## Background
A regional health service lends walking aids to people with weak hips. It is tendering for a powered hip exoskeleton side unit, worn at one hip between a waist belt and thigh cuff that it already stocks. Units return to its workshop between users.

The maker is a small milling and turning firm. It works neither magnesium nor composite lay-up, and can pay for small moulds only.

## Goals
- Give 25 N m at the leg, 8 N m continuously, at up to 300°/s.
- Swing 110° forward and 35° back.
- Follow the leg sideways, 20° each way during a stride, and fold outward by 100° for carrying.
- Let the leg swing freely without power. One press must stop the drive.
- Adjust to the thigh by hand, over 60 mm, in steps of 15 mm or less.
- Weigh 650 g.
- Let the workshop change electronics and thigh arm with hand tools.

## Constraints
- 1,000 side units a year, at 1,100 euros each to make.
- At most 60 mm deep, from the wearer outward.
- Three hours' walking a day for five years, outdoors too: IP54.
- No touchable surface above 50 °C.
- Supply: a 36 V belt pack (30 to 42 V), 90 W steady, with CAN, through the belt's four-pole magnetic connector.
- The belt has four ball sockets, 60.5, 37 and 12 mm above the hip axis and 9 mm below it. They take balls of 11.5, 11, 11.5 and 9.5 mm, centred 46.8, 40.3, 47.8 and 40.3 mm behind the axis.
- The cuff has two, 313.5 and 341 mm below the axis at the longest setting. They take balls of 11.5 and 14 mm, centred 37.3 and 41.3 mm behind it and 31.5 mm further out than the belt's.

The designer's answer:

## What the leg asks of the unit
The cuff's balls lie on average 327 mm below the hip, so 25 N m puts 25 / 0.327 = 76 N on the thigh. I take all of it at the lowest ball, 341 mm down, with the arm fully out. That case sizes tube, guides and hinge. At the shortest setting the push rises to 25 / 0.257 = 97 N, but on shorter levers; it counts for the studs and the hip bearing.

Depth and mass press hardest. The drive must also turn easily from the leg's side, which rules out a brake and a very high ratio.

## Getting 25 N m into 60 mm

| Choice | Option | At the brief's limits | Result |
|---|---|---|---|
| Drive | Motor on the hip axis, one planetary stage of 6.35 | Motor must give 25 / (6.35 × 0.95) = 4.1 N m | Far too heavy |
| | Two planetary stages | A second sun, ring, carrier and three planets | Costs more than a spur pair |
| | Strain wave gear, 50:1 | 0.63 N m at 80% efficiency | Dear to buy, harder to turn from the leg |
| | **Offset motor, spur and planetary stage** | 0.66 N m | Chosen |
| Thigh length | Slotted aluminium strap, 32.5 × 4 × 159, with clamp screw | 56 g before slotting | Heavy, and can slacken |
| | **Hollow tube in a hollow bar, sprung pin** | Tube 20 g | Chosen |
| Housings | Die cast | Large dies, and the seats still need milling | Beyond the tooling budget |
| | **Milled aluminium** | No dies | Chosen |

The motor sits 32.5 mm above the hip, and the driver board lies beside it, behind the gears. Stacking board and cover behind a motor on the hip axis would add their 9.1 mm to a 54 mm unit and break the depth limit.

## The hip drive
The bought frameless motor has a 50 × 8 mm stator and gives 0.25 N m rated, 0.7 N m peak. Gears of module 0.5 run 17 to 113 teeth, then sun 17, three planets of 37 and a fixed ring of 91. The ratio is 6.65 × 6.35 = 42.2. At an assumed efficiency of 90% that gives 26.6 N m peak and 9.5 N m rated.

- **Teeth.** The sun carries 0.7 × 6.65 = 4.65 N m, or 365 N at each of three meshes. Over 8 mm of face, with a form factor of 0.30, that is about 300 MPa. It calls for case-hardened steel.
- **Planet pins.** Each carries 26.6 / (3 × 0.0135) = 657 N. Carrier and plate form a cage that holds both ends. The pins run on 2.8 mm into the lever and help six M3 screws to drive it.
- **Output bearing.** A slim 40 × 51 × 5 crossed roller bearing, rated 2.7 kN, takes the thigh's push of up to 97 N. With the leg straight this acts only 5 mm outboard of its middle. At 20° sideways with the arm fully out, 76 N acts about 106 mm outboard, and the 8 N m of tilt adds a roller load of 2 × 8 / 0.0455 = 350 N.
- **Speed.** At 360°/s the motor turns at 265 rad/s. With 0.7 / 9.5 = 0.074 V s, its back-voltage is 19.5 V, which leaves over 10 V for the windings on an empty pack.
- **Free swing.** The 32.5 g magnet ring, at 15 mm mean radius, feels like 0.013 kg m² at the leg, which is small beside a leg.
- **End stops.** A lug inside the lever's cap meets blocks on the shell at 130° forward and 40° back. Peak torque presses it with 26.6 / 0.0285 / (2.2 × 5.8) = 73 MPa.

## A hinge that lets the leg go sideways
The fork lever holds a hollow 6 mm pin, 46 mm below the hip. The knuckle turns on it in two flanged polymer bushes. The thigh load gives 76 × 0.295 = 22.4 N m here. Across bush centres 17.2 mm apart that is 1,300 N, or 22 MPa on each 6 × 10 mm bush. One ramp in the fork stops the knuckle both ways, at 60° in and 120° out. This axis has no motor.

## An arm set by hand
The sliding tube ("Carbon tube" in the parts list) is a phenolic laminate profile, 32.5 × 10 mm with a 1.2 mm wall. The maker can saw and drill it, and it weighs half as much as aluminium of the same size. As he does no lay-up, a supplier for this profile must be found. At the bar's mouth it bends under 76 × 131 = 10 N m. Its section modulus of about 610 mm³ makes that 16 MPa.

Two acetal shoes at the mouth and an acetal plug 46 mm higher guide it. The shoes see up to 292 N, or 3.4 MPa. A 5 mm sprung pin locks in eight holes at 10 mm pitch. A screw head in a slot stops both ends. 

## What each process asks of the shape

| Pieces | Material | Process | Demand |
|---|---|---|---|
| Chassis, head shell, end block, button | Aluminium 6061-T6 | Milled | Cutter radii in inside corners |
| Fork lever, knuckle, carrier, carrier plate | Aluminium 7075-T6 | Milled; carrier turned first | Pin seats reamed as a pair |
| Ball studs, rotor hub | Aluminium 7075-T6 | Turned | Studs finished in one chucking |
| Pinion and sun shafts, wheel, planets | 16MnCr5 | Turned, hobbed, case-hardened | Only seats ground |
| Ring gear | 42CrMo4 | Turned, broached, milled | Open tooth ends |
| Bar | Aluminium 6063-T6 | Extruded, milled | One section; play allows for its tolerance |
| Gear pan; slide shoes | PA6-GF30; acetal | Moulded | Small moulds; draft on the pan's hood |
| Guide plug | Acetal | Milled | Access from ends and back |
| Hinge pin; encoder rod, lock pin | Stainless 420; 303 | Turned; hinge pin hardened and ground | Round forms |
| Back cover; face and clamp plates | ABS; aluminium 5052-H32 | Laser cut; cover then countersunk | Flat |

Motor, bearings, seal, bushes, magnets, connectors and screws are bought.

## Keeping grease, water and wires apart
A moulded pan and a partition shut the gears off from motor and boards. Foam gaskets 0.6 mm thick are squeezed to 0.4 mm, the height of metal lands at the screws. A lip seal runs on the lever's hub, and a membrane lies under the button. All leads stay in the head, so none crosses a joint. A latch alone enables the gate driver. In the model that follows each press still toggles it, so a frightened wearer who presses twice would switch the drive back on. This must change before release: any press of the button must clear the latch at once and so stop a running drive; only a fresh press, begun with the drive off and held long, may set it. The length of the hold is to be tested with wearers.

## Building it and opening it again
1. Stator, dowels and rotor go into the chassis.
2. Button and its board, planet cage, ring gear, sun with wheel, pan and encoder rod go into the shell.
3. Shell and chassis close on their gasket, with six screws from behind.
4. Driver board, plugs and back cover follow, then seal, lever and face plate.
5. The thigh arm is built apart, with the cuff's studs, and pinned in. The belt's studs and the head's two coupling magnets go on last.

Seven screws open the driver board's bay. The button board lies deeper, behind the driver board, the six housing screws and the gear pan. The hinge pin is punched out through a 2.5 mm hole. A notch in the lever lets a blade lift the face plate, which hides the lever's screws.

## Check against the brief

The model that follows doesn't have the thinner walls yet. The mass holds up its release until it is met or the buyer has agreed to the rest.

| Target | Verdict |
|---|---|
| 25 N m; 8 N m continuous | Not shown yet: 26.6 and 9.5 N m rest on an assumed efficiency, and 25 N m needs 25 / (0.7 × 42.2) = 85%. That must be measured, and the heat balance at 8 N m worked out with the case under 48 °C; heating to be tested |
| 300°/s | To be tested; sized for 360°/s |
| 110° forward, 35° back | Met at the stops: 130° and 40°; the controller stops short of both, and its limits must still allow 110° and 35° |
| 20° sideways, 100° fold | Met with the leg hanging: 60° in, 120° out; inward clearance with the hip fully bent to be tested |
| Free swing | No brake; gear drag to be tested |
| One-press stop | Open: the latch must first lose its toggling. Then to be tested: it is meant to cut the drive, so that the motor coasts |
| 60 mm by hand, steps up to 15 mm | Met: 70 mm in steps of 10 |
| 650 g | **Missed:** estimated at 746 g. Chassis, shell and lever need thinner walls wherever these hold no gasket, seat or thread, with strength and stiffness worked out anew; whether he can take what then remains of the 96 g excess is a question for the buyer |
| 60 mm deep | Met: 54 mm, from the hip pad to the lowest stud's collar |
| Belt and cuff sockets | Met at the longest setting: balls of 11.5, 11, 11.5 and 9.5 mm for the belt, 11.5 and 14 mm for the cuff, with centres within 0.05 mm of the brief's |
| Supply, 90 W | Connector is magnetic with four poles, for 60 V and 10 A; its fit to the belt's half is to be checked; voltage range and CAN to be tested on the driver board; rated torque at 360°/s is 0.25 × 265 = 66 W at the shaft, losses to be tested |
| IP54, 50 °C, five years | To be tested; wear and fatigue of gears, bearings and bushes over 3 × 365 × 5 = 5,475 hours are still to be worked out; torque is let down to hold the case under 48 °C |
| Workshop repair | Boards and arm come out with hand tools; pressing the hinge pin back by hand is to be tested |
| 1,100 euros | Not costed; parts and work must be priced for 1,000 a year before release; the spur pair, teeth left unground and housings without dies serve it |

These weak spots remain, and the first and last must be settled before release:
- Aluminium housings add to the excess mass.
- Guide play lets the lowest ball move about 1 mm each way.
- The sideways hinge is unsealed.
- Carrier and plate must stay a pair in repair.
- The knuckle's 19 mm bonded tenon carries 76 × 0.273 = 20.7 N m and needs a fatigue test.

design.py (build123d, millimetres) builds the pieces and their assembly, and ends with product, the parts list, where each made piece names the folder of its shop programs. Its other words: bodies: what moves as one, the first standing still; joins: how the copies of a body hold; joints: a tree, each at 0 in the pose drawn; after: joints that move first; holds_by: the pair that keeps a setting, or hand, or load; stops: copies that meet at the end of a range; couples: gears, screws, belts and cables; springs: their two ends; cables: drawn only; order: each copy with the way it comes from, and how far; show: about six seconds of the product at work; stands: false if it is held, hung or bolted down; mounted: what a wall, door or bench holds; planet: wheels on a carrier; bends: pressed aside as the other moves; yearly: how many are made in a year; spec: the ratings, loads, sizes and flows of such a product; aside: pushed off its place meanwhile; drives: what moves each axis; tools: tool points with their payload; tolerances: datums, sizes and fits that matter, by piece. Part 1 of 3:

FILE: design.py
"""Powered hip exoskeleton, one side unit: head with drive, fork lever, hinged thigh bar and sliding carbon tube.

Pieces are drawn with X forward, Y up and Z outward from the wearer; the hip axis is Z and the head's back is Z = 0.
"""
import math
from functools import cache

from build123d import *


# ---------------------------------------------------------------- axes
REACH = 354  # hip axis to the lower end
HINGE_Y, HINGE_Z = -46, 42.5
FLEXION, EXTENSION = 130, 40
INWARD = 60
OUTWARD = 180 - INWARD  # one ramp stops the knuckle both ways
SLIDE_TRAVEL, LOCK_PITCH = 70, 10

# ---------------------------------------------------------------- gearing
MODULE, PRESSURE_ANGLE, BACKLASH = 0.5, 20, 0.025  # backlash is taken off each gear's teeth
PINION_TEETH, WHEEL_TEETH = 17, 113
SUN_TEETH, PLANET_TEETH, PLANETS = 17, 37, 3
RING_TEETH = SUN_TEETH + 2 * PLANET_TEETH
SPUR_RATIO, PLANET_RATIO = WHEEL_TEETH / PINION_TEETH, 1 + RING_TEETH / SUN_TEETH
MOTOR_Y = MODULE * (PINION_TEETH + WHEEL_TEETH) / 2
PLANET_ORBIT = MODULE * (SUN_TEETH + PLANET_TEETH) / 2
WHEEL_Z, WHEEL_WIDTH, WHEEL_WEB, WHEEL_RIM_R, WHEEL_HUB_D, WHEEL_HUB_Z = 20.1, 4, 1.5, 26.2, 13, 24.6
WHEEL_SPOKES, WHEEL_SPOKE, WHEEL_WINDOW_R, WHEEL_CORNER = 6, 3, (8, 24.7), 3.1
PINION_Z, PINION_WIDTH, PINION_NECK_D, PINION_TOP = 19.5, 5, 6, 25.2
PLANET_Z, PLANET_WIDTH = 25.3, 8
SEAT_D, SEAT_FLATS, PRESS = 7, 6.1, 0.03  # the seat of wheel and rotor hub, the hub's flats, and the interference of press fits
DRIVE_D, DRIVE_FLATS, DRIVE_PLAY, WHEEL_SEAT_Z = 6.7, 5.6, 0.1, 21.9  # the wheel is centred on a ground round, and keyed by two flats behind it
SUN_BORE, SUN_SHOULDER_D = 3.4, 6.8
RING_LUGS, RING_LUG_R, RING_LUG_WIDTH, RING_LUG_Z, RING_LUG_HEIGHT, RING_LUG_FILLET = 6, 28, 4.4, 27.3, 2.5, 1.1
RING_LUG_PLAY = 0.15  # the lugs only key the ring gear; its pilot alone centres it
RING_SKIRT_D, RING_RIM_D, RING_RELIEF_D = 50, 51.4, 47.2
CARRIER_Z, CARRIER_LIP_D, CARRIER_ROOM_D, CARRIER_RELIEF, POST_D, POST_R = 34, 43, 20, 0.4, 9, 16.8
SPIGOT_D, SPIGOT_HEIGHT, PILOT_PLAY = 14, 3.5, 0.03
FLANGE_Z, FLANGE_SCREWS, FLANGE_SCREW_R = 40, 6, 15
CLAMP_GAP = 0.2  # the ring gear's lugs and the lever stand off their seats, so that the screws pull on the output bearing's rings
PLATE_Z, PLATE_THICKNESS, PLATE_FLOOR, PLATE_HOLE_D, PLATE_SCREW = 22.3, 2.5, 0.5, 4, 2.5
REAM_SHORT = 0.5  # the reamer stops so far over the plate's steps, within the pins' chamfers
END_PLAY, LEAD_IN, JOURNAL, LOOSE_JOURNAL = 0.2, 0.4, 0.006, -0.01  # journals are k5, and g6 where a ring slides on
TIGHT, SLIP = 0.02, 0.02  # seats of bearings and dowels lie under their size where pressed, and over it where they slip or are bonded
SUN_BEARING_SEAT, NEEDLE_SEAT = 10.99, 9.988  # N7 for the 685 in the carrier, N6 for the HK0608
OUTPUT_SEAT, OUTPUT_JOURNAL = 50.99, 40.005  # light fits: the slim rings are clamped by their faces

# ---------------------------------------------------------------- bought drive parts
STATOR_D, STATOR_BORE, STACK_Z, STACK, END_WINDING, STATOR_RIM, STATOR_SLOTS = 50, 35, 6, 8, 4, 1.6, 18
AIR_GAP, MAGNET_BORE, MAGNET_OVERHANG, POLES = 0.6, 26, 2, 20
MOTOR_RATED, MOTOR_PEAK, EFFICIENCY = 0.25, 0.7, 0.9  # N m
ROTOR_BEARING, SUN_BEARING = (6, 13, 5, 8.2), (5, 11, 5, 6.9)  # 686 and 685: bore, outside, width, inner ring
ROTOR_BEARING_Z, SUN_BEARING_Z = (1.8, 9), (14.3, 34.2)
OUTPUT_BORE, OUTPUT_D, OUTPUT_WIDTH, OUTPUT_ROLLER = 40, 51, 5, 2
PLANET_PIN_LENGTH, PLANET_PIN_CHAMFER, SHIM_D, SHIM = 20, 0.6, 12, 0.5
SEAL_BORE, SEAL_D, SEAL_WIDTH, SEAL_SHOULDER_D = 43, 49, 4, 47.5
SENSE_MAGNET_D, SENSE_MAGNET, SENSE_MAGNET_BORE, SENSE_NOSE_D = 6, 2, 2, 1.95
ROD_Z, ROD_HEAD, ROD_D, ROD_HOLE_D, ROD_PILOT, ROD_TIP = 10.7, 1, 2.8, 2.2, 3, 2.4
HUB_Z, HUB_TOP, HUB_WALL, HUB_SHOULDER_D, HUB_NOSE_D = 15.4, 17, 1.2, 28, 10.5
SPACER_D = 8

# needle bearing HK0608
NEEDLE_BEARING_BORE = 6  # shaft diameter, inside the needles
NEEDLE_BEARING_OD = 10  # outside diameter, once pressed in
NEEDLE_BEARING_L = 8  # width
NEEDLE_BEARING_NEEDLE = 1.5  # needle diameter
NEEDLE_BEARING_N = 12  # needles
NEEDLE_BEARING_WALL = 0.5  # cup wall

# ---------------------------------------------------------------- head
HEAD_R = 32.5
HEAD_CORNERS = [(-32.3, -2), (32.3, 2), (23.6, 61.6), (-17, 68), (-31, 67)]
HEAD_RADII = [0, 0, 5, 30, 3]
CROWN_INSETS = [(7, 0), (-5, 0), (-4, -6.5), (5, -7), (6.5, -6.5)]  # how far each corner draws in toward the face
CROWN_Z, FACE_Z, CROWN_ANGLES = 27, 35, (12, 32, 54, 76)
SCOOP_CORNERS = [(-40, 0), (2.5, 0), (2.5, 28.8), (-19.3, 41.5), (-19.3, 75), (-40, 75)]
SCOOP_Z, SCOOP_BLEND = 32.5, 0.8
LOBE_CORNERS = [(32.3, -2), (-31, -9), (-18.5, -47), (24.2, -47), (29.3, -29)]
LOBE_RADII = [0, 0, 6, 6, 60]
EAR_CORNERS, EAR_RADIUS, EAR_Z = [(20, -24), (-20, -24), (-13, -37), (13, -37)], 4, 25.5
SPLIT_Z, GASKET, GASKET_GAP, WALL = 18.5, 0.6, 0.4, 2
LAND_R, GASKET_HOLE_R = 1.7, 1.75  # each screw pulls down on a metal land, which sets the gasket's squeeze
SHELL_Z = SPLIT_Z + GASKET_GAP
CORNER = 2.1  # inside corners that a 4 mm cutter leaves

# chassis
FLOOR, ROTOR_BOSS_D, ROTOR_RELIEF_D, BOND_GAP = 1.2, 16, 11, 0.05
BED_D, BED_Z = 36, 2.4  # the floor is thicker under the rotor's boss
MID_WALL_Z, SUN_BOSS_D, SUN_BOSS_Z, SUN_RELIEF_D = 17.2, 14.4, 13.3, 9.4
BAY_TOP, BAY_WALL, BAY_WALL_R = 13.5, 1.6, 27.3
MID_WINDOW = [(-11, -9), (-11, -25), (14, -25), (22, -18), (22, -9)]
COVER, COVER_TOP, COVER_ARC_R, COVER_CORNER, COVER_GAP = 1.5, 16.5, 25.3, 2.2, 0.15
COVER_SCREWS = [(-26.5, -12), (-27.5, 12), (27, 12), (25.4, -29), (12, -43.6), (-15, -43.6), (-9, 5.3)]  # the last stands on the motor's wall
BOSS_R = 2.4
LONG_SCREWS = [(-18.5, 63.5), (18.3, 57.2), (-28.4, 26), (25.8, 21.4)]
SHORT_SCREWS = [(-13, -31.5), (-3, -33.6)]
SHELL_DOWELS = [(-26.3, 62.5), (12, -31.8)]
COUNTERBORE_D, COUNTERBORE = 4.2, 6.9
BULGE_R, RELIEF_Y, RELIEF, RELIEF_CORNER = 25.8, 18.5, 5, 3.2  # the back is let down round the motor
LIGHTENING = [(-29.4, 49.7), (-29.4, 56.5), (-20, 56.5), (-15.7, 60.5), (-15.7, 66.1), (15.4, 61.2), (15.4, 49.7)]
WAY_Z = 14.6
PHASE_WAY = [(6.8, 3.2), (24, 3.2), (24, 9), (18, 20), (6.8, 13)]
SIGNAL_WAY, SIGNAL_WAY_WIDTH = [(-26.6, 21), (-23.2, 0)], 4.4
PEDESTAL, PAD_SIZE, PAD_CORNER, PAD, PAD_GAP = (8.5, -30.5), (15, 7), 2.5, 1, 0.8
HIP_PAD_D, HIP_PAD = 50, 3

# gear pan: the floor of the gears' room, with a hood over the pinion
PAN, PAN_PLAY, PAN_R, PAN_MOTOR_R, PAN_HOLE_D, PAN_DRAFT = 1, 0.1, 32, 26.4, 11.4, 1
PAN_TAB, PAN_TAB_AT = (7, 6), (4.5, -30)
PAN_GATE_X, SHUT_OFF = 29.6, 3  # a flat on the rim keeps the gate's vestige off the gasket; the hood's window leans, as the mould shuts on it
HOOD_BORE, HOOD_Z, DOME_BORE, DOME_Z, HOOD_WALL, WHEEL_ROOM_R = 11.4, 27.1, 7, 28.5, 0.9, 29.25

# shell
GEAR_ROOM_D, PARTITION, ROOM_Z, CEILING_Z, CEILING_WALL = 61, 1.2, RING_LUG_Z, 30.5, 2.8
HOOD_ROOM_D, DOME_ROOM, RING_WALL_R = 13.8, 9.4, 28.6
RING_ROOM_D, RING_POCKET_R, RING_POCKET_Z, RING_POCKET_CORNER, KEY_WIDTH = 53.8, (26.8, 30.4), 33.5, 1.6, 8.8
UPPER_ROOM = [(-29.5, 0), (0, 0), (0, 19.3), (40, 19.3), (40, 54.8), (15.9, 54.8), (15.9, 70), (-16.1, 70), (-16.1, 60.3), (-40, 60.3), (-40, 26), (-29.5, 26)]
SHELL_BOSS_R = (BOSS_R, 3.2)  # round the two screws at the waist
PART_ROOM = [(-17.6, 44), (-2, 34.5), (21.5, 30), (18, 54.5), (-17.6, 60.5)]
PART_ROOM_Z = 32.4
BOSS_D, BOSS_Z, COLLAR_D, COLLAR_Z, STOP_Z = 59.2, 37.5, 54, 44.5, 43.8
STOP_ARC, STOP_FILLET, LUG_ANGLE = 25, 1.1, 10

# button and indicator
BUTTON_AT, BUTTON_SIZE, BUTTON_TILT, BUTTON_PROUD, BUTTON_BEVEL, BUTTON_PLAY = (-6, 51), (19, 11), -8, 0.6, 0.5, 0.15
BUTTON_FLANGE, BUTTON_FLANGE_Z, BUTTON_SEAT_Z, BUTTON_PIP_D, BUTTON_TRAVEL = 0.6, 33, 33.6, 3, 0.35
MEMBRANE, MEMBRANE_SIZE = 0.3, (22.8, 14.8)
LAMP_AT, LAMP_D, LAMP_HOLE_D, LAMP_LENGTH = (7.5, 49.5), 2.4, 2.45, 3.5

# boards and plugs
DRIVER_Z, DRIVER_THICKNESS = 7.5, 1.6
DRIVER_OUTLINE = [(-19.5, 2), (-19.5, -14.4), (-25.5, -16.6), (-17.5, -40.8), (22.8, -40.8), (22.4, -26), (26.8, -23.5), (29, 2), (6, 2), (3.5, 4.4), (-3.5, 4.4), (-6, 2)]
DRIVER_SCREWS = [(-16, -14), (26, -3.5), (20.2, -38.2), (-5, -38.2)]
PANEL_THICKNESS = 1
PANEL_Z = CEILING_Z - PANEL_THICKNESS
PANEL_OUTLINE = [(-3.8, 29.2), (3.8, 29.2), (4.2, 32.4), (17, 34), (15, 55), (-15, 58), (-15, 34), (-4.2, 32.4)]
PANEL_SCREWS = [(-2, 39.5), (12.2, 52)]
BOARD_HOLE, BOARD_CORNER = 2.2, 1
CONTACT_Y, CONTACT_SIZE, CONTACT_MOUTH, CONTACT_PITCH, CONTACT_D = -26, (18, 7.5), (15.6, 3.6, 1.5), 3.8, 2.6
CONTACT_TAIL_D, CONTACT_TAIL, CONTACT_TAIL_Y, CONTACT_HOLE_D, PHASE_HOLE_D = 1.2, 2.6, -5, 1.5, 1.9
PHASE_SOCKET_AT, PHASE_PITCH, PHASE_SOCKET, PHASE_PLUG = (17.5, -22.5), 3.5, (11.4, 13, 5.2), 8  # AMASS MR30: width, length, height
SIGNAL_POLES, SH_DEPTH, SH_HEIGHT, SH_PLUG = 7, 4.3, 2.9, 2.2  # JST SH, 1 mm pitch
DRIVER_SIGNAL_AT, PANEL_SIGNAL_AT, THERMISTOR_SOCKET_AT = (-14, -4), (-11, 48), (7.5, -2)  # the sockets' mouths
SWITCH_SIZE, SWITCH_BODY, SWITCH_HEIGHT, SWITCH_PLUNGER_D, SWITCH_PLUNGER = 5.2, 0.8, 1.5, 2, 0.9
THERMISTOR_ANGLE, THERMISTOR_D = -72, 1.4
LEAD_ANGLE, LEAD_SPREAD, LEAD_Z = -56.5, 8.5, 15.9  # where the phase leads leave the windings

# ---------------------------------------------------------------- studs and magnets
STUD_Z = 11
#        ball, seat to ball centre, neck, collar, collar length, cone length, thread, thread length
STUDS = {"long": (11.5, 16, 6, 11, 1, 2.5, 5, 7),
         "short": (11, 9, 5.5, 8, 0.5, 1.2, 5, 6.2),
         "small": (9.5, 10.5, 4.6, 7.5, 1.3, 1.4, 5, 6.2),
         "cuff": (11.5, 21, 7, 15, 2.5, 5.5, 4, 9),
         "end": (14, 24.5, 8, 17.5, 3.5, 5.5, 5, 8)}
HEAD_STUDS = [("long", -30.8, 60.5), ("short", -31.3, 37), ("long", -31.8, 12), ("small", -29.8, -9)]  # seat's x, y
CUFF_STUD_Y, END_STUD_Y, CUFF_HOLE_D = -313.5, -341, 4.2
STUD_FILLET, STUD_RELIEF, STUD_KEY, STUD_KEY_DEPTH = 1.2, 1.2, 3, 3  # relief and key socket
STUD_BOSS = [(-20.8, 8), (-20.8, 20), (-40, 20), (-40, 8)], [(-23.5, -13), (-23.5, -5), (-40, -5), (-40, -13)]
SPOT_FACE = 0.25  # beyond each collar
COUPLING_D, COUPLING, COUPLING_SEAT_D = 6, 2, 6.2  # the magnets only guide belt and cuff onto the studs
HEAD_MAGNETS, MAGNET_BOSS_X = [(-31.2, 45.5), (-32.1, 1.5)], -28.8

# ---------------------------------------------------------------- fork lever
LEVER_Z, LEVER_TOP = 35.5, 49.5
CAP_RIM = [(7, 32, 16.5), (5, 31.2, 16.2), (3, 29, 15.3), (1.6, 26.2, 14.1), (0.6, 23.5, 13)]  # depth, radius, flank angle
CAP_FLAT = (0, 20.5, 12)
SLOT_Y, SLOT_WIDTH, SLOT_CORNER, SLOT_LEAD_IN, CHEEK_Y, WAIST_Y = -32, 27.4, 1.6, 0.6, -66, -64
CHEEK_FACET = [(-52.5, LEVER_TOP), (CHEEK_Y, 42)]
CHEEK_RELIEF = [(-64.8, LEVER_Z), (CHEEK_Y, 41)]  # clears the knuckle's cap as it swings in
LEDGE_Z = 45.5
DRAIN_Y, DRAIN_D = -35, 3
FACE_PLATE, FACE_PLATE_INSET, FACE_PLATE_GAP = 0.8, 0.4, 0.1
PRY_WIDTH, PRY_LENGTH, PRY_DEPTH = 6, 4, 0.8
HUB_POCKET_D, HUB_FLOOR, HUB_BEVEL, PROP_D = 38, 3, 0.3, 17
CAP_ROOM_R, CAP_ROOM_Z, SKIRT_R, SKIRT_STEP, SKIRT_Z, LUG_Z, LUG_RELIEF = 27.4, 45.8, 30.1, 0.2, 44.2, 38, 2.3
CAP_GROOVE_R, CAP_GROOVE_Z = 25.8, 46.6
PIN_D, PIN_PLAY, PIN_HEAD_D, PIN_HEAD, PIN_HEAD_X, PIN_TIP_X, PIN_HOLE_X, PIN_SEAT_D = 6, 0.04, 9, 4, 18, -17.2, -17.6, 9.2
KNOCK_OUT_D, PIN_BORE, PIN_BORE_DEPTH = 2.5, 4, 28

# ---------------------------------------------------------------- knuckle, bar and slider
KNUCKLE_WIDTH, KNUCKLE_HALF, KNUCKLE_BEVEL, BARREL_R, BARREL_RUN = 26.2, 6.5, (2.6, 1), 5.5, 2
BUSH_D, BUSH_LENGTH, BUSH_FLANGE_D, BUSH_FLANGE = 7, 10, 11, 0.5
CAP_Y, BAR_Y, NOTCH_Y, MOUTH_Y = -66.5, -68, -210.5, -217.5
TENON_LENGTH, TENON_PLAY, TENON_HOLE_D, TENON_HOLE_X, TENON_HOLE_Y = 19, 0.1, 8, 6.9, -52.5
TENON_EDGE_HOLE_D, TENON_EDGE_HOLE_X = 4, 14
BAR_SCREW_Y = (-73, -82)
BAR_WIDTH, BAR_WAIST, BAR_WAIST_Y, BAR_THICKNESS, BAR_FLAT = 38.5, 37, -150, 13.5, 19
BAR_BEVEL = [(14.5, 5.75), (BAR_WIDTH / 2, 3.5)]  # middle and end of the arc from the flat to the edge
NOTCH_WIDTH, NOTCH_MOUTH, NOTCH_RADIUS = 22, 32, 3
TUBE_WIDTH, TUBE_THICKNESS, TUBE_FLAT, TUBE_EDGE, TUBE_WALL = 32.5, 10, 24, 7, 1.2
SLIDE_PLAY, EDGE_PLAY = 0.25, 0.2  # a side, at the flats and fore and aft: the bar's hollow stays as extruded
SHOE, SHOE_SIZE, SHOE_Y, SHOE_PEG_D, SHOE_PEG, SHOE_HOLE_D = 0.8, (14, 6.6), -210, 4, 1.1, 4.1
TUBE_Y, BLOCK_Y = -170, -329
PLUG_HEAD, PLUG_TENON, PLUG_PLAY, PLUG_FIT, PLUG_HOLE_D, PLUG_HOLE_X = 12, 11, 0.15, 0.03, 4.5, 11.7
LOCK_X, LOCK_Y, LOCK_D, LOCK_HOLE_D, LOCK_PROUD, LOCK_TRAVEL = -5, -164, 5, 5.4, 1.5, 3.4
LOCK_BODY_D, LOCK_BODY, LOCK_SEAT_D, LOCK_BORE, LOCK_FLOOR = 6.5, 6, 6.6, 4.6, 0.9
SPRING_D, SPRING_WIRE, SPRING_COILS, SPRING_FREE = 4.4, 0.45, 7, 12  # 3 N as fitted and 6 N pressed
STOP_X, STOP_Y, STOP_SLOT, STOP_HOLE_D = 5, -176, 5.8, 5.6
BLOCK_WIDTH, BLOCK_THICKNESS, BLOCK_RADIUS, BLOCK_CHAMFER, BLOCK_TENON = 33.5, 14, 3.5, 1.2, 22
BLOCK_HOLE_X, BLOCK_HOLE_Y, BLOCK_HOLE_D, BLOCK_HOLE_DEPTH = 4.3, -347, 3.4, 2
BLOCK_POCKET, BLOCK_POCKET_AT, BLOCK_SKIN = (20.5, 20), (3.75, -341.5), 2.8
BLOCK_WINDOW, BLOCK_WINDOW_AT = (15, 9), (4.5, -314)
BLOCK_MAGNET_AT = (-11.2, -348.5)
CLAMP_Y, CLAMP_SCREW_X, CLAMP_SIZE, CLAMP = -323, 7, (24, 11.5), 1.5

# ---------------------------------------------------------------- threads and screws
PITCH = {2: 0.4, 2.5: 0.45, 3: 0.5, 4: 0.7, 5: 0.8}
TAP_DRILL = {2: 1.6, 2.5: 2.05, 3: 2.5, 4: 3.3, 5: 4.2}
CLEARANCE = {2: 2.4, 2.5: 2.9, 3: 3.4, 4: 4.5}
CAP_HEAD = {2: (3.8, 1.5), 3: (5.5, 2.5)}  # ISO 4762: head, key
BUTTON_HEAD = {4: (7.6, 2.2, 2.5)}  # ISO 7380: head, height, key
SUNK_HEAD = {2: (4.5, 1.3), 2.5: (5.6, 1.5)}  # ISO 10642: head, key
NUT_FLATS, NUT = 4, 1.6  # ISO 4032, M2
DOWEL_D, DOWEL_SLIP_D, DOWEL_LENGTH, DOWEL_DEPTH, DOWEL_SLIP_DEPTH = 2, 2.03, 8, 3, 5
TAP_DEPTH = {"cover": 4.3, "driver": 4.1, "long": 5.1, "short": 5.4, "ring": 4, "panel": 2.7, "tenon": 4.2, "post": 6.2}
DRILL_POINT = math.tan(math.radians(20))  # its height over its radius
PILOT = 0.2  # a reamed hole is drilled so much smaller, and 0.5 deeper

BASE = (Align.CENTER, Align.CENTER, Align.MIN)
HANGING = (Align.CENTER, Align.CENTER, Align.MAX)


# ================================================================ helpers
def polar(r, angle, centre=(0, 0)):
    return centre[0] + r * math.cos(math.radians(angle)), centre[1] + r * math.sin(math.radians(angle))


def level(z):
    return Plane.XY.offset(z)


def leftward(x, y, z):
    """A plane at that point whose normal points to -X, the side of the studs."""
    return Plane((x, y, z), x_dir=(0, 1, 0), z_dir=(-1, 0, 0))


RING_ANGLES = [k * 360 / RING_LUGS for k in range(RING_LUGS)]
RING_SCREWS = [polar(RING_LUG_R, angle) for angle in RING_ANGLES]
PLANET_ANGLES = [k * 360 / PLANETS for k in range(PLANETS)]
PLANET_PLACES = [polar(PLANET_ORBIT, angle) for angle in PLANET_ANGLES]
FLANGE_PLACES = [polar(FLANGE_SCREW_R, (k + 0.5) * 360 / FLANGE_SCREWS) for k in range(FLANGE_SCREWS)]
POST_PLACES = [polar(POST_R, angle + 180 / PLANETS) for angle in PLANET_ANGLES]
MOTOR_AT = (0, MOTOR_Y)
PLANET_PIN_SEAT, PLANET_PIN_PILOT = NEEDLE_BEARING_BORE - PRESS, NEEDLE_BEARING_BORE - PILOT
RING_LUG_TOP = RING_LUG_Z + RING_LUG_HEIGHT
RING_SEAT_Z = RING_LUG_TOP + CLAMP_GAP
PLATE_TOP, CARRIER_TOP, SPIGOT_TOP = PLATE_Z + PLATE_THICKNESS, FLANGE_Z - CLAMP_GAP, FLANGE_Z + SPIGOT_HEIGHT
SUN_SEAT_Z = SUN_BEARING_Z[1] + SUN_BEARING[2]
PAN_TOP = SPLIT_Z + PAN + PAN_PLAY  # the shell seats on its lands, and only traps the pan
SHELL_THREADS = [("long", LONG_SCREWS, SPLIT_Z), ("short", SHORT_SCREWS, SPLIT_Z), ("ring", RING_SCREWS, RING_SEAT_Z), ("panel", PANEL_SCREWS, CEILING_Z)]
OUTPUT_Z = FLANGE_Z - OUTPUT_WIDTH
ROTOR_BOSS_Z = ROTOR_BEARING_Z[1] + ROTOR_BEARING[2]
BAY_Z = COVER + GASKET_GAP
DRIVER_TOP = DRIVER_Z + DRIVER_THICKNESS
STOP_ANGLES = (FLEXION + LUG_ANGLE - 90, 270 - EXTENSION - LUG_ANGLE)  # the faces that the lever's lug meets
LOBE_RUN = (LOBE_CORNERS[1][0] - LOBE_CORNERS[2][0]) / (LOBE_CORNERS[1][1] - LOBE_CORNERS[2][1])
CONTACT_AT, CONTACT_TURN = (LOBE_CORNERS[1][0] + (CONTACT_Y - LOBE_CORNERS[1][1]) * LOBE_RUN, CONTACT_Y), math.degrees(math.atan2(1, LOBE_RUN))
CONTACT_FRAME = Pos(*CONTACT_AT) * Rot(Z=CONTACT_TURN)  # in the rear wall, under the studs; its Y points out
BORE_X, BORE_Z = TUBE_WIDTH / 2 + EDGE_PLAY + SHOE, TUBE_THICKNESS / 2 + SLIDE_PLAY  # half of the bar's hollow
LOCK_HOLES = [(LOCK_X, LOCK_Y + k * LOCK_PITCH) for k in range(SLIDE_TRAVEL // LOCK_PITCH + 1)]
SPRING_FITTED = LOCK_BODY + LOCK_TRAVEL - LOCK_FLOOR
CLAMP_SCREWS = [(side * CLAMP_SCREW_X, CLAMP_Y) for side in (-1, 1)]
BLOCK_HOLES = [(side * BLOCK_HOLE_X, BLOCK_HOLE_Y) for side in (-1, 1)]


def rounded_polygon(corners, radii):
    with BuildSketch() as shape:
        Polygon(*corners, align=None)
        for corner, radius in zip(corners, radii):
            if radius:
                fillet(shape.vertices().sort_by_distance((*corner, 0))[0], radius)
    return shape.sketch


def milled(pocket, radius=CORNER):
    """The pocket with the corners that a cutter leaves."""
    with BuildSketch() as shape:
        add(pocket)
        offset(amount=-radius)
        offset(amount=radius)
    return shape.sketch


def chamfered(profile):
    """A turned profile (r, z); a third number breaks that corner."""
    points = []
    for before, corner, after in zip(profile[-1:] + profile, profile, profile[1:] + profile[:1]):
        if len(corner) == 2:
            points.append(corner)
            continue
        for other in (before, after):
            share = corner[2] / math.dist(corner[:2], other[:2])
            points.append(tuple(a + (b - a) * share for a, b in zip(corner[:2], other[:2])))
    return points


def turned(profile):
    """The body that a half section (r, z) gives about Z."""
    with BuildPart() as body:
        with BuildSketch(Plane.XZ):
            Polygon(*chamfered(profile), align=None)
        revolve(axis=Axis.Z)
    return body.part


def tapped(size, depth):
    """A blind tapped hole from z = 0 downward: the thread, and the core drilled 1.5 pitches deeper."""
    with BuildPart() as hole:
        Cylinder(size / 2, depth, align=HANGING)
        Cylinder(TAP_DRILL[size] / 2, depth + 1.5 * PITCH[size], align=HANGING)
    return hole.part


def bored(diameter, depth, reamed=False, lead_in=LEAD_IN):
    """A bored or reamed seat from z = 0 downward, with its lead-in."""
    r = diameter / 2
    end = [(r - PILOT / 2, -depth), (r - PILOT / 2, -depth - 0.5), (0, -depth - 0.5)] if reamed else [(0, -depth)]
    return turned([(0, 0), (r + lead_in, 0), (r, -lead_in), (r, -depth), *end])


def countersink(size):
    """For an ISO 10642 head that lies over z = 0."""
    r = SUNK_HEAD[size][0] / 2
    return turned([(0, 0), (r, 0), (0, r)])


def wedge(first, last, radius=2 * HEAD_R):
    """A fan about the hip axis from one angle to the other."""
    with BuildSketch() as fan:
        Polygon((0, 0), *[polar(radius, first + (last - first) * k / 4) for k in range(5)], align=None)
    return fan.sketch


def between_spokes(radii, count, spoke, corner):
    """The windows of a ring with that many spokes, the first on +X."""
    with BuildSketch() as windows:
        Circle(radii[1])
        Circle(radii[0], mode=Mode.SUBTRACT)
        with PolarLocations(0, count):
            Rectangle(2 * radii[1], spoke, align=(Align.MIN, Align.CENTER), mode=Mode.SUBTRACT)
        fillet(windows.vertices(), corner)
    return windows.sketch


def from_back(places, z):
    return Locations(*[Location((x, y, z), (180, 0, 0)) for x, y in places])


def tip_r(teeth):
    return MODULE * (teeth / 2 + 1)


def flank(teeth, thickness, radii):
    """Radius and half angle of an involute tooth of that thickness on the pitch circle."""
    pitch_r, alpha = MODULE * teeth / 2, math.radians(PRESSURE_ANGLE)
    involute = lambda a: math.tan(a) - a
    roll = lambda r: math.acos(min(1, pitch_r * math.cos(alpha) / r))
    return [(r, math.degrees(thickness / 2 / pitch_r + involute(alpha) - involute(roll(r)))) for r in radii]


def between_flanks(side):
    with BuildSketch() as shape:
        with BuildLine():
            upper = Spline(*[polar(r, angle) for r, angle in side])
            lower = Spline(*[polar(r, -angle) for r, angle in side])
            Line(upper @ 0, lower @ 0)
            Line(upper @ 1, lower @ 1)
        make_face()
    return shape.sketch


def tooth_gaps(teeth):
    """The gaps of a spur gear that has a tooth on +X."""
    radii = [MODULE * (teeth / 2 + k) for k in (-1.25, -0.8, -0.4, 0, 0.6, 1.25)]
    gap = between_flanks([(r, 180 / teeth - half) for r, half in flank(teeth, math.pi * MODULE / 2 - BACKLASH, radii)])
    with BuildSketch() as gaps:
        with PolarLocations(0, teeth, 180 / teeth):
            add(gap)
    return gaps.sketch


def ring_flank():
    """One side of the ring gear's gap on +X, from the bore to the root."""
    return flank(RING_TEETH, math.pi * MODULE / 2 + BACKLASH, [MODULE * (RING_TEETH / 2 + k) for k in (-1.1, -0.3, 0.5, 1.25)])


def two_flats(diameter, across):
    with BuildSketch() as seat:
        Circle(diameter / 2)
        Rectangle(across, 2 * diameter, mode=Mode.INTERSECT)
    return seat.sketch


def beside_flats(across):
    with BuildSketch() as scrap:
        Circle(SEAT_D)
        Rectangle(across, 4 * SEAT_D, mode=Mode.SUBTRACT)
    return scrap.sketch


# ================================================================ head
def head_section(share=0.0):
    """The head above the round, drawn in by that share of its crown."""
    return rounded_polygon([(x + share * dx, y + share * dy) for (x, y), (dx, dy) in zip(HEAD_CORNERS, CROWN_INSETS)], HEAD_RADII)


@cache
def chassis_outline():
    head, lobe = head_section(), rounded_polygon(LOBE_CORNERS, LOBE_RADII)
    with BuildSketch() as outline:
        Circle(HEAD_R)
        add([head, lobe])
    return outline.sketch


@cache
def shell_outline():
    head, ear = head_section(), rounded_polygon(EAR_CORNERS, [0, 0, EAR_RADIUS, EAR_RADIUS])
    with BuildSketch() as outline:
        Circle(HEAD_R)
        add([head, ear])
    return outline.sketch


def wall_bosses(places, radii=None):
    """Screw bosses, each tied to the nearest wall."""
    rim = chassis_outline().face().outer_wire()
    with BuildSketch() as bosses:
        for (x, y), radius in zip(places, radii or [BOSS_R] * len(places)):
            wall = rim.closest_points(Vector(x, y, 0))[0]
            SlotCenterPoint((wall.X, wall.Y), (x, y), 2 * radius)
    return bosses.sketch


def bay_levels():
    """The room for the driver board, open to the back: its outline down to the board, to the sun bearing's boss, and to the mid wall."""
    outline, cover_bosses, board_bosses = chassis_outline(), wall_bosses(COVER_SCREWS[:-1]), wall_bosses(DRIVER_SCREWS[1:])
    with BuildSketch() as room:
        add(outline)
        offset(amount=-BAY_WALL)
        with Locations((0, BAY_TOP)):
            Rectangle(100, 100, align=(Align.CENTER, Align.MIN), mode=Mode.SUBTRACT)
        with Locations(MOTOR_AT):
            Circle(BAY_WALL_R, mode=Mode.SUBTRACT)
        with Locations((MAGNET_BOSS_X, 0)):
            Rectangle(10, 20, align=(Align.MAX, Align.CENTER), mode=Mode.SUBTRACT)
        for corners in STUD_BOSS:
            Polygon(*corners, align=None, mode=Mode.SUBTRACT)
        add(cover_bosses, mode=Mode.SUBTRACT)
        with Locations(COVER_SCREWS[-1]):
            Circle(BOSS_R, mode=Mode.SUBTRACT)
        upper = room.sketch
        add(board_bosses, mode=Mode.SUBTRACT)
        middle = room.sketch
        Circle(SUN_BOSS_D / 2, mode=Mode.SUBTRACT)
    return [(milled(upper), DRIVER_TOP), (milled(middle), SUN_BOSS_Z), (milled(room.sketch), MID_WALL_Z)]


def back_zone(y, align, radius, corner):
    """The part of the back above or below y that lies outside that radius about the motor."""
    with BuildSketch() as zone:
        with Locations((0, y)):
            Rectangle(100, 100, align=(Align.CENTER, align))
        with Locations(MOTOR_AT):
            Circle(radius, mode=Mode.SUBTRACT)
        fillet(zone.vertices().filter_by(lambda v: abs(v.X) < HEAD_R and abs(v.Y - y) < 0.01), corner)
    return zone.sketch


def cover_zone(gap=0.0):
    return back_zone(COVER_TOP - gap, Align.MAX, COVER_ARC_R + gap, COVER_CORNER - gap)


def lightening_pocket():
    with BuildSketch() as pocket:
        Polygon(*LIGHTENING, align=None)
        with Locations(MOTOR_AT):
            Circle(STATOR_D / 2 + FLOOR, mode=Mode.SUBTRACT)
    return milled(pocket.sketch)


def cable_ways():
    phases = rounded_polygon(PHASE_WAY, [CORNER] * len(PHASE_WAY))
    top, end = SIGNAL_WAY
    with BuildSketch() as ways:
        add(phases)
        SlotCenterPoint(((top[0] + end[0]) / 2, (top[1] + end[1]) / 2), end, SIGNAL_WAY_WIDTH)
    return ways.sketch


def stud_tap_depth(kind):
    """The short studs' threads run through the wall; the others are blind."""
    size, length = STUDS[kind][6:]
    return length + (3 if kind in ("short", "small") else 1.5) * PITCH[size] + 0.1


@cache
def make_chassis():
    outline, levels, zone, ways = chassis_outline(), bay_levels(), cover_zone(), cable_ways()
    relief, pocket = back_zone(RELIEF_Y, Align.MIN, BULGE_R, RELIEF_CORNER), lightening_pocket()
    window = rounded_polygon(MID_WINDOW, [RELIEF_CORNER] * len(MID_WINDOW))
    cover_hole, driver_hole = tapped(2, TAP_DEPTH["cover"]), tapped(2, TAP_DEPTH["driver"])
    stud_holes = [tapped(5, stud_tap_depth(kind)) for kind, _, _ in HEAD_STUDS]
    stator_seat, rotor_seat = bored(STATOR_D + BOND_GAP, SPLIT_Z - STACK_Z), bored(ROTOR_BEARING[1] + SLIP, ROTOR_BOSS_Z - ROTOR_BEARING_Z[0])
    sun_seat, dowel_seat = bored(SUN_BEARING[1] + SLIP, SPLIT_Z - SUN_BEARING_Z[0]), bored(DOWEL_D, DOWEL_DEPTH, reamed=True, lead_in=0.2)
    with BuildPart() as chassis:
        extrude(outline, amount=SPLIT_Z)
        extrude(relief, amount=RELIEF, dir=(0, 0, 1), mode=Mode.SUBTRACT)
        extrude(zone, amount=BAY_Z, dir=(0, 0, 1), mode=Mode.SUBTRACT)
        for room, floor in levels:
            extrude(room, amount=floor, dir=(0, 0, 1), mode=Mode.SUBTRACT)
        with Locations(*[(x, y, COVER) for x, y in COVER_SCREWS]):
            Cylinder(LAND_R, GASKET_GAP, align=BASE)
        # on the mid wall: the driver board's free boss, and the pedestal that takes its heat
        with Locations((*DRIVER_SCREWS[0], DRIVER_TOP)):
            Cylinder(BOSS_R, MID_WALL_Z - DRIVER_TOP, align=BASE)
        with BuildSketch(level(DRIVER_TOP + PAD_GAP)):
            with Locations(PEDESTAL):
                RectangleRounded(*PAD_SIZE, PAD_CORNER)
        extrude(amount=MID_WALL_Z - DRIVER_TOP - PAD_GAP)
        with Locations(CONTACT_FRAME):
            Box(CONTACT_SIZE[0] + 2 * BOND_GAP, 3 * WALL, DRIVER_Z, align=BASE, mode=Mode.SUBTRACT)
        # motor room with the stator's shoulder, and the boss of the rotor's bearings
        with Locations((*MOTOR_AT, FLOOR)):
            Cylinder(STATOR_D / 2 - STATOR_RIM / 2, SPLIT_Z, align=BASE, mode=Mode.SUBTRACT)
        with Locations((*MOTOR_AT, SPLIT_Z)):
            add(stator_seat, mode=Mode.SUBTRACT)
        with Locations((*MOTOR_AT, FLOOR)):
            Cylinder(BED_D / 2, BED_Z - FLOOR, align=BASE)
            Cylinder(ROTOR_BOSS_D / 2, ROTOR_BOSS_Z - FLOOR, align=BASE)
            Cylinder(ROTOR_RELIEF_D / 2, SPLIT_Z, align=BASE, mode=Mode.SUBTRACT)
        with Locations((*MOTOR_AT, ROTOR_BOSS_Z)):
            add(rotor_seat, mode=Mode.SUBTRACT)
        with Locations((0, 0, SPLIT_Z)):
            add(sun_seat, mode=Mode.SUBTRACT)
            Cylinder(SUN_RELIEF_D / 2, SPLIT_Z - SUN_BOSS_Z, align=HANGING, mode=Mode.SUBTRACT)
        extrude(ways.moved(Pos(Z=WAY_Z)), amount=SPLIT_Z, dir=(0, 0, 1), mode=Mode.SUBTRACT)
        extrude(window, amount=SPLIT_Z, dir=(0, 0, 1), mode=Mode.SUBTRACT)
        extrude(pocket.moved(Pos(Z=RELIEF + FLOOR)), amount=SPLIT_Z, dir=(0, 0, 1), mode=Mode.SUBTRACT)
        # screws and dowels
        with Locations(*LONG_SCREWS):
            Cylinder(CLEARANCE[2] / 2, SPLIT_Z, align=BASE, mode=Mode.SUBTRACT)
            Cylinder(COUNTERBORE_D / 2, COUNTERBORE, align=BASE, mode=Mode.SUBTRACT)
        with Locations(*[(x, y, MID_WALL_Z) for x, y in SHORT_SCREWS]):
            Cylinder(CLEARANCE[2] / 2, SPLIT_Z, align=BASE, mode=Mode.SUBTRACT)
        with Locations(*[(x, y, SPLIT_Z) for x, y in SHELL_DOWELS]):
            add(dowel_seat, mode=Mode.SUBTRACT)
        with from_back(COVER_SCREWS, COVER):
            add(cover_hole, mode=Mode.SUBTRACT)
        with from_back(DRIVER_SCREWS, DRIVER_TOP):
            add(driver_hole, mode=Mode.SUBTRACT)
        # spot faces and threads of the studs, pockets of the magnets
        for (kind, x, y), hole in zip(HEAD_STUDS, stud_holes):
            with Locations(leftward(x, y, STUD_Z)):
                Cylinder(STUDS[kind][3] / 2 + SPOT_FACE, 5, align=BASE, mode=Mode.SUBTRACT)
                add(hole, mode=Mode.SUBTRACT)
        with Locations(*[leftward(x + COUPLING, y, STUD_Z) for x, y in HEAD_MAGNETS]):
            Cylinder(COUPLING_SEAT_D / 2, 5, align=BASE, mode=Mode.SUBTRACT)
    return chassis.part


def cover_blank(hole_r):
    outline, zone = chassis_outline(), cover_zone(COVER_GAP)
    with BuildSketch() as blank:
        add(outline)
        add(zone, mode=Mode.INTERSECT)
        with Locations(*COVER_SCREWS):
            Circle(hole_r, mode=Mode.SUBTRACT)
    return blank.sketch


def make_back_cover():  # plastic, as it lies against the wearer
    blank, sink = cover_blank(CLEARANCE[2] / 2), countersink(2)
    with BuildPart() as cover:
        extrude(blank, amount=COVER, dir=(0, 0, 1))
        with Locations(*COVER_SCREWS):
            add(sink, mode=Mode.SUBTRACT)
    return cover.part


def make_cover_gasket():  # a whole sheet: it also seals under the contact plug
    with BuildPart() as gasket:
        extrude(cover_blank(GASKET_HOLE_R), amount=GASKET, dir=(0, 0, 1))
    return gasket.part


def make_hip_pad():  # keeps the motor's warm floor off the wearer
    with BuildPart() as pad:
        Cylinder(HIP_PAD_D / 2, HIP_PAD, align=BASE)
    return pad.part


@cache
def shell_room():
    """The opening in the shell's rim, in which the gear pan lies."""
    head, bosses = head_section(), wall_bosses(LONG_SCREWS[2:], SHELL_BOSS_R)
    with BuildSketch() as room:
        add(head)
        offset(amount=-WALL)
        Polygon(*UPPER_ROOM, align=None, mode=Mode.INTERSECT)
        add(bosses, mode=Mode.SUBTRACT)
        Circle(GEAR_ROOM_D / 2)
        with Locations(PAN_TAB_AT):
            Rectangle(*PAN_TAB)
    return milled(room.sketch)


@cache
def dry_room():
    """The room of harness and button board, behind the partition."""
    whole = shell_room()
    with BuildSketch() as room:
        add(whole)
        Rectangle(100, 100, align=(Align.CENTER, Align.MAX), mode=Mode.SUBTRACT)
        Circle(GEAR_ROOM_D / 2 + PARTITION, mode=Mode.SUBTRACT)
    return milled(room.sketch)


def parted_rooms():
    """The gears' room and the dry room; the pan's hood fills the gap in the partition."""
    dry = dry_room()
    with BuildSketch() as rooms:
        add(dry)
        Circle(GEAR_ROOM_D / 2)
        with Locations(MOTOR_AT):
            Circle(HOOD_ROOM_D / 2)
    return rooms.sketch


def pan_outline():
    room = shell_room()
    with BuildSketch() as inside:
        add(room)
        offset(amount=-PAN_PLAY)
    with BuildSketch() as outline:
        Circle(PAN_R)
        with Locations(MOTOR_AT):
            Circle(PAN_MOTOR_R)
        add(inside.sketch, mode=Mode.INTERSECT)
        with Locations((PAN_GATE_X, 0)):
            Rectangle(PAN_R, PAN_R, align=(Align.MIN, Align.CENTER), mode=Mode.SUBTRACT)
    return outline.sketch


def hood_body(wall):
    """The room round the pinion and its magnet, grown by that wall."""
    lean, hood, dome = math.tan(math.radians(PAN_DRAFT)), HOOD_BORE / 2 + wall, DOME_BORE / 2 + wall
    shoulder, top = HOOD_Z - HOOD_WALL + wall - SPLIT_Z, DOME_Z - HOOD_WALL + wall - SPLIT_Z
    body = turned([(0, 0), (hood, 0), (hood - shoulder * lean, shoulder), (dome, shoulder), (dome - (top - shoulder) * lean, top), (0, top)])
    with BuildPart() as hollow:
        with Locations(MOTOR_AT):
            add(body)
        with Locations((0, 0, PAN)):  # the wheel reaches in here
            Cone(WHEEL_ROOM_R, WHEEL_ROOM_R + DOME_Z * math.tan(math.radians(SHUT_OFF)), DOME_Z, align=BASE, mode=Mode.SUBTRACT)
    return hollow.part


def make_gear_pan():  # keeps the grease on the gears, and off motor, boards and leads; its underside is z = 0
    outline, hood, hollow = pan_outline(), hood_body(HOOD_WALL), hood_body(0)
    with BuildPart() as pan:
        extrude(outline, amount=PAN, dir=(0, 0, 1))
        add(hood)
        add(hollow, mode=Mode.SUBTRACT)
        Cylinder(PAN_HOLE_D / 2, PAN, align=BASE, mode=Mode.SUBTRACT)
    return pan.part


def button_outline(grow=0.0):
    with BuildSketch() as outline:
        with Locations(BUTTON_AT):
            SlotOverall(BUTTON_SIZE[0] + 2 * grow, BUTTON_SIZE[1] + 2 * grow, rotation=BUTTON_TILT)
    return outline.sketch


def board_room():
    head, room = head_section(), dry_room()
    with BuildSketch() as upper:
        add(head)
        offset(amount=-CEILING_WALL)
        add(room, mode=Mode.INTERSECT)
        with Locations((0, RING_WALL_R)):
            Rectangle(DOME_ROOM, DOME_ROOM, align=(Align.CENTER, Align.MIN))
    return milled(upper.sketch)


def ring_pockets(inner):
    """They lighten the wall between the ring gear's keys; there is none beside the pinion."""
    pockets = between_spokes((inner, RING_POCKET_R[1]), RING_LUGS, KEY_WIDTH, RING_POCKET_CORNER)
    return pockets.faces().sort_by(Axis.Y)[:-1]


def ring_room():
    """Each of the ring gear's lugs is keyed in a slot of the shell."""
    pockets = ring_pockets(OUTPUT_BORE / 2)
    with BuildSketch() as room:
        Circle(RING_ROOM_D / 2)
        with PolarLocations(RING_LUG_R - RING_LUG_WIDTH / 2, RING_LUGS):
            SlotCenterToCenter(RING_LUG_WIDTH, RING_LUG_WIDTH)
        add(pockets)
    return room.sketch


def part_room():
    with BuildSketch() as room:
        Polygon(*PART_ROOM, align=None)
        with Locations((PANEL_SCREWS[0][0], PANEL_SCREWS[0][1] - BOSS_R)):
            SlotCenterToCenter(2 * BOSS_R, 2 * BOSS_R, rotation=90, mode=Mode.SUBTRACT)
        with Locations((PANEL_SCREWS[1][0] + BOSS_R, PANEL_SCREWS[1][1])):
            SlotCenterToCenter(2 * BOSS_R, 2 * BOSS_R, mode=Mode.SUBTRACT)
    return milled(room.sketch)


def round_the_collar(first, last):
    """The fan outside the collar from one angle to the other, with the corners that a cutter leaves at the collar."""
    fan = wedge(first, last)
    with BuildSketch() as track:
        add(fan)
        Circle(COLLAR_D / 2, mode=Mode.SUBTRACT)
        fillet([track.vertices().sort_by_distance((*polar(COLLAR_D / 2, angle), 0))[0] for angle in (first, last)], STOP_FILLET)
    return track.sketch


def hip_stops():
    """Two blocks on the collar. The drive's peak torque presses the lug on either with 73 MPa."""
    front, rear = STOP_ANGLES
    tracks = [round_the_collar(rear, front + 360), round_the_collar(front + STOP_ARC, rear - STOP_ARC)]
    with BuildSketch() as blocks:
        Circle(BOSS_D / 2)
        add(tracks, mode=Mode.SUBTRACT)
    return blocks.sketch


@cache
def head_skin():
    """The outside of the shell: a crowned face, scooped out on the side of the studs."""
    lowest, highest = math.radians(CROWN_ANGLES[0]), math.radians(CROWN_ANGLES[-1])
    crown = [head_section((math.cos(lowest) - math.cos(a)) / (math.cos(lowest) - math.cos(highest))).moved(
        Pos(Z=CROWN_Z + (FACE_Z - CROWN_Z) * (math.sin(a) - math.sin(lowest)) / (math.sin(highest) - math.sin(lowest))))
        for a in map(math.radians, CROWN_ANGLES)]
    base, ear = head_section(), rounded_polygon(EAR_CORNERS, [0, 0, EAR_RADIUS, EAR_RADIUS])
    with BuildPart() as scoop:
        with BuildSketch(level(SCOOP_Z)):
            Polygon(*SCOOP_CORNERS, align=None)
        extrude(amount=FACE_Z - SCOOP_Z + 1, taper=-45)
        Cylinder(HEAD_R, 2 * FACE_Z, align=BASE, mode=Mode.SUBTRACT)
        fillet(scoop.edges().filter_by_position(Axis.Z, SCOOP_Z + 0.5, FACE_Z).sort_by(Axis.X)[-1], SCOOP_BLEND)
    with BuildPart() as skin:
        loft(crown)
        extrude(base.moved(Pos(Z=SHELL_Z)), amount=CROWN_Z - SHELL_Z, dir=(0, 0, 1))
        add(scoop.part, mode=Mode.SUBTRACT)
        with Locations((0, 0, SHELL_Z)):
            Cylinder(HEAD_R, FACE_Z - SHELL_Z, align=BASE)
        extrude(ear.moved(Pos(Z=SHELL_Z)), amount=EAR_Z - SHELL_Z, dir=(0, 0, 1))
    return skin.part


@cache
def make_head_shell():
    skin, stops = head_skin(), hip_stops()
    rooms = [(shell_room(), PAN_TOP), (parted_rooms(), ROOM_Z), (board_room(), CEILING_Z), (part_room(), PART_ROOM_Z),
             (ring_room(), RING_SEAT_Z), (ring_pockets(RING_POCKET_R[0]), RING_POCKET_Z),
             (button_outline(BUTTON_FLANGE + BUTTON_PLAY), BUTTON_SEAT_Z), (button_outline(BUTTON_PLAY), COLLAR_Z)]
    holes = [(tapped(2, TAP_DEPTH[kind]), places, z) for kind, places, z in SHELL_THREADS]
    bearing_seat, seal_seat = bored(OUTPUT_SEAT, FLANGE_Z - RING_SEAT_Z), bored(SEAL_D, SEAL_WIDTH)
    dowel_seat = bored(DOWEL_SLIP_D, DOWEL_SLIP_DEPTH, reamed=True, lead_in=0.2)
    with BuildPart() as shell:
        add(skin)
        with Locations(*[(x, y, SPLIT_Z) for x, y in LONG_SCREWS + SHORT_SCREWS]):
            Cylinder(LAND_R, GASKET_GAP, align=BASE)
        # bearing boss, seal collar and stops, under the cap
        with Locations((0, 0, FACE_Z)):
            Cylinder(BOSS_D / 2, BOSS_Z - FACE_Z, align=BASE)
            Cylinder(COLLAR_D / 2, COLLAR_Z - FACE_Z, align=BASE)
        extrude(stops.moved(Pos(Z=BOSS_Z)), amount=STOP_Z - BOSS_Z, dir=(0, 0, 1))
        for outline, top in rooms:
            extrude(outline, amount=top, dir=(0, 0, 1), mode=Mode.SUBTRACT)
        with from_back([(0, 0)], RING_SEAT_Z):
            add(bearing_seat, mode=Mode.SUBTRACT)
        with Locations((0, 0, COLLAR_Z)):
            add(seal_seat, mode=Mode.SUBTRACT)
        Cylinder(SEAL_SHOULDER_D / 2, COLLAR_Z, align=BASE, mode=Mode.SUBTRACT)
        with Locations((*LAMP_AT, CEILING_Z)):
            Cylinder(LAMP_HOLE_D / 2, FACE_Z, align=BASE, mode=Mode.SUBTRACT)
        for hole, places, z in [*holes, (dowel_seat, SHELL_DOWELS, SHELL_Z)]:
            with from_back(places, z):
                add(hole, mode=Mode.SUBTRACT)
    return shell.part


def make_shell_gasket():
    outline, room = shell_outline(), shell_room()
    with BuildPart() as gasket:
        with BuildSketch():
            add(outline)
            add(room, mode=Mode.SUBTRACT)
            with Locations(*LONG_SCREWS, *SHORT_SCREWS):
                Circle(GASKET_HOLE_R, mode=Mode.SUBTRACT)
            with Locations(*SHELL_DOWELS):
                Circle(DOWEL_D / 2 + 0.1, mode=Mode.SUBTRACT)
        extrude(amount=GASKET)
    return gasket.part


def make_button():
    with BuildPart() as button:
        with BuildSketch(level(BUTTON_FLANGE_Z)):
            SlotOverall(*BUTTON_SIZE)
        extrude(amount=FACE_Z + BUTTON_PROUD - BUTTON_FLANGE_Z)
        chamfer(button.faces().sort_by(Axis.Z)[-1].edges(), BUTTON_BEVEL)
        with BuildSketch(level(BUTTON_FLANGE_Z)):
            SlotOverall(*[size + 2 * BUTTON_FLANGE for size in BUTTON_SIZE])
        extrude(amount=BUTTON_SEAT_Z - BUTTON_FLANGE_Z)
        with Locations((0, 0, PART_ROOM_Z)):
            Cylinder(BUTTON_PIP_D / 2, BUTTON_FLANGE_Z - PART_ROOM_Z, align=BASE)
    return button.part


def make_membrane():
    with BuildPart() as membrane:
        with BuildSketch():
            SlotOverall(*MEMBRANE_SIZE)
        extrude(amount=MEMBRANE)
    return membrane.part


def make_thermal_pad():
    with BuildPart() as pad:
        with BuildSketch():
            RectangleRounded(*PAD_SIZE, PAD_CORNER)
        extrude(amount=PAD)
    return pad.part

def bare_board(corners, holes, thickness):
    outline = rounded_polygon(corners, [BOARD_CORNER] * len(corners))
    with BuildPart() as board:
        extrude(outline, amount=thickness, dir=(0, 0, 1))
        with Locations(*holes):
            Hole(BOARD_HOLE / 2)
    return board.part


def make_driver_board():
    blank = bare_board(DRIVER_OUTLINE, DRIVER_SCREWS, DRIVER_THICKNESS)
    with BuildPart() as board:
        add(blank)
        with Locations(CONTACT_FRAME), Locations(*contact_places()):
            Hole(CONTACT_HOLE_D / 2)
        with Locations(PHASE_SOCKET_AT), GridLocations(PHASE_PITCH, 0, 3, 1):
            Hole(PHASE_HOLE_D / 2)
    return board.part


def make_button_board():
    return bare_board(PANEL_OUTLINE, PANEL_SCREWS, PANEL_THICKNESS)


# ================================================================ studs
def stud_section(kind):
    """Half section (r, z): the seat is z = 0, the ball points to +z."""
    ball, reach, neck, collar, collar_length, cone, size, length = STUDS[kind]
    relief_r, tip = size / 2 - 0.7 * PITCH[size], reach + math.sqrt((ball / 2) ** 2 - (0.65 * STUD_KEY) ** 2)
    shank = chamfered([(0, -length), (size / 2, -length, 0.7 * PITCH[size]), (size / 2, -STUD_RELIEF), (relief_r, -STUD_RELIEF), (relief_r, 0), (collar / 2, 0),
                       (collar / 2, collar_length), (neck / 2, collar_length + cone), (neck / 2, reach), (0, reach)])
    with BuildSketch() as section:
        Polygon(*shank, align=None)
        with Locations((0, reach)):
            Circle(ball / 2)
        with Locations((0, tip)):
            Rectangle(ball + collar, 100, align=(Align.MIN, Align.MAX), mode=Mode.INTERSECT)
        fillet(section.vertices().filter_by(lambda v: abs(v.X - neck / 2) < 0.001 and v.Y > 0.5), STUD_FILLET)
    return section.sketch, tip


def ball_stud(kind):
    section, tip = stud_section(kind)
    with BuildPart() as stud:
        revolve(Plane.XZ * section, axis=Axis.Z)
        with BuildSketch(level(tip)):
            RegularPolygon(STUD_KEY / 2, 6, major_radius=False)
        extrude(amount=-STUD_KEY_DEPTH, mode=Mode.SUBTRACT)
        with Locations((0, 0, tip)):
            Cylinder(STUD_KEY / 2 + 0.05, STUD_KEY_DEPTH + 1, align=HANGING, mode=Mode.SUBTRACT)
    return stud.part


def make_long_stud():
    return ball_stud("long")


def make_short_stud():
    return ball_stud("short")


def make_small_stud():
    return ball_stud("small")


def make_cuff_stud():
    return ball_stud("cuff")


def make_end_stud():
    return ball_stud("end")


# ================================================================ drive
def pinion_profile():
    journal, seat, tip, top = (ROTOR_BEARING[0] + JOURNAL) / 2, (SEAT_D + PRESS) / 2, tip_r(PINION_TEETH), PINION_Z + PINION_WIDTH
    bottom, shoulder, neck, nose = ROTOR_BEARING_Z[0], ROTOR_BOSS_Z, PINION_NECK_D / 2, SENSE_NOSE_D / 2
    return [(0, bottom), (journal, bottom, 0.4), (journal, shoulder), (seat, shoulder, 0.2), (seat, PINION_Z), (tip, PINION_Z, 0.2), (tip, top, 0.2),
            (neck, top), (neck, PINION_TOP), (nose, PINION_TOP), (nose, PINION_TOP + SENSE_MAGNET, 0.2), (0, PINION_TOP + SENSE_MAGNET)]


def make_pinion_shaft():
    blank, gaps, flats = turned(pinion_profile()), tooth_gaps(PINION_TEETH), beside_flats(SEAT_FLATS)
    with BuildPart() as shaft:
        add(blank)
        extrude(gaps.moved(Pos(Z=PINION_Z)), amount=PINION_WIDTH, dir=(0, 0, 1), mode=Mode.SUBTRACT)
        extrude(flats, amount=PINION_Z, dir=(0, 0, 1), mode=Mode.SUBTRACT)
    return shaft.part


def rotor_hub_profile():
    seat, bottom, magnets_top = (MAGNET_BORE - 0.03) / 2, STACK_Z - MAGNET_OVERHANG, STACK_Z + STACK + MAGNET_OVERHANG
    return [(0, HUB_Z), (seat - HUB_WALL, HUB_Z), (seat - HUB_WALL, bottom), (seat, bottom, 0.4), (seat, magnets_top), (HUB_SHOULDER_D / 2, magnets_top),
            (HUB_SHOULDER_D / 2, HUB_TOP, 0.2), (HUB_NOSE_D / 2, HUB_TOP), (HUB_NOSE_D / 2, PINION_Z, 0.2), (0, PINION_Z)]


def make_rotor_hub():
    blank, seat = turned(rotor_hub_profile()), two_flats(SEAT_D, SEAT_FLATS)
    with BuildPart() as hub:
        add(blank)
        extrude(seat, amount=PINION_Z, dir=(0, 0, 1), mode=Mode.SUBTRACT)
    return hub.part


def spacer_profile():
    bottom, top, bore = ROTOR_BEARING_Z[0] + ROTOR_BEARING[2], ROTOR_BEARING_Z[1], ROTOR_BEARING[0] / 2 + 0.1
    return [(bore, bottom), (SPACER_D / 2, bottom), (SPACER_D / 2, top), (bore, top)]


def make_bearing_spacer():
    return turned(spacer_profile())


SUN_TOP, DRIVE_TOP = PLANET_Z + PLANET_WIDTH + END_PLAY, WHEEL_SEAT_Z + LEAD_IN


def sun_profile():
    journal, seat, tip, bore = (SUN_BEARING[0] + JOURNAL) / 2, (SEAT_D + PRESS) / 2, tip_r(SUN_TEETH), SUN_BORE / 2
    rear, front, width, nose = *SUN_BEARING_Z, SUN_BEARING[2], (SUN_BEARING[0] + LOOSE_JOURNAL) / 2
    drive = (DRIVE_D - DRIVE_PLAY) / 2
    return [(bore, rear), (journal, rear, 0.3), (journal, rear + width), (drive, rear + width, 0.2), (drive, WHEEL_SEAT_Z), (seat, DRIVE_TOP), (seat, WHEEL_HUB_Z),
            (tip, WHEEL_HUB_Z, 0.2), (tip, SUN_TOP, 0.2), (SUN_SHOULDER_D / 2, SUN_TOP), (SUN_SHOULDER_D / 2, front - END_PLAY),
            (nose, front - END_PLAY), (nose, front + width, 0.3), (bore, front + width)]


def make_sun_shaft():
    blank, gaps, flats = turned(sun_profile()), tooth_gaps(SUN_TEETH), beside_flats(DRIVE_FLATS - DRIVE_PLAY)
    with BuildPart() as shaft:
        add(blank)
        extrude(gaps.moved(Pos(Z=WHEEL_HUB_Z)), amount=SUN_TOP - WHEEL_HUB_Z, dir=(0, 0, 1), mode=Mode.SUBTRACT)
        extrude(flats, amount=DRIVE_TOP, dir=(0, 0, 1), mode=Mode.SUBTRACT)
    return shaft.part


def wheel_profile():
    tip, top = tip_r(WHEEL_TEETH), WHEEL_Z + WHEEL_WIDTH
    return [(0, WHEEL_Z), (tip, WHEEL_Z, 0.2), (tip, top, 0.2), (WHEEL_HUB_D / 2, top), (WHEEL_HUB_D / 2, WHEEL_HUB_Z, 0.2),
            (SEAT_D / 2, WHEEL_HUB_Z, 0.2), (SEAT_D / 2, WHEEL_SEAT_Z), (0, WHEEL_SEAT_Z)]
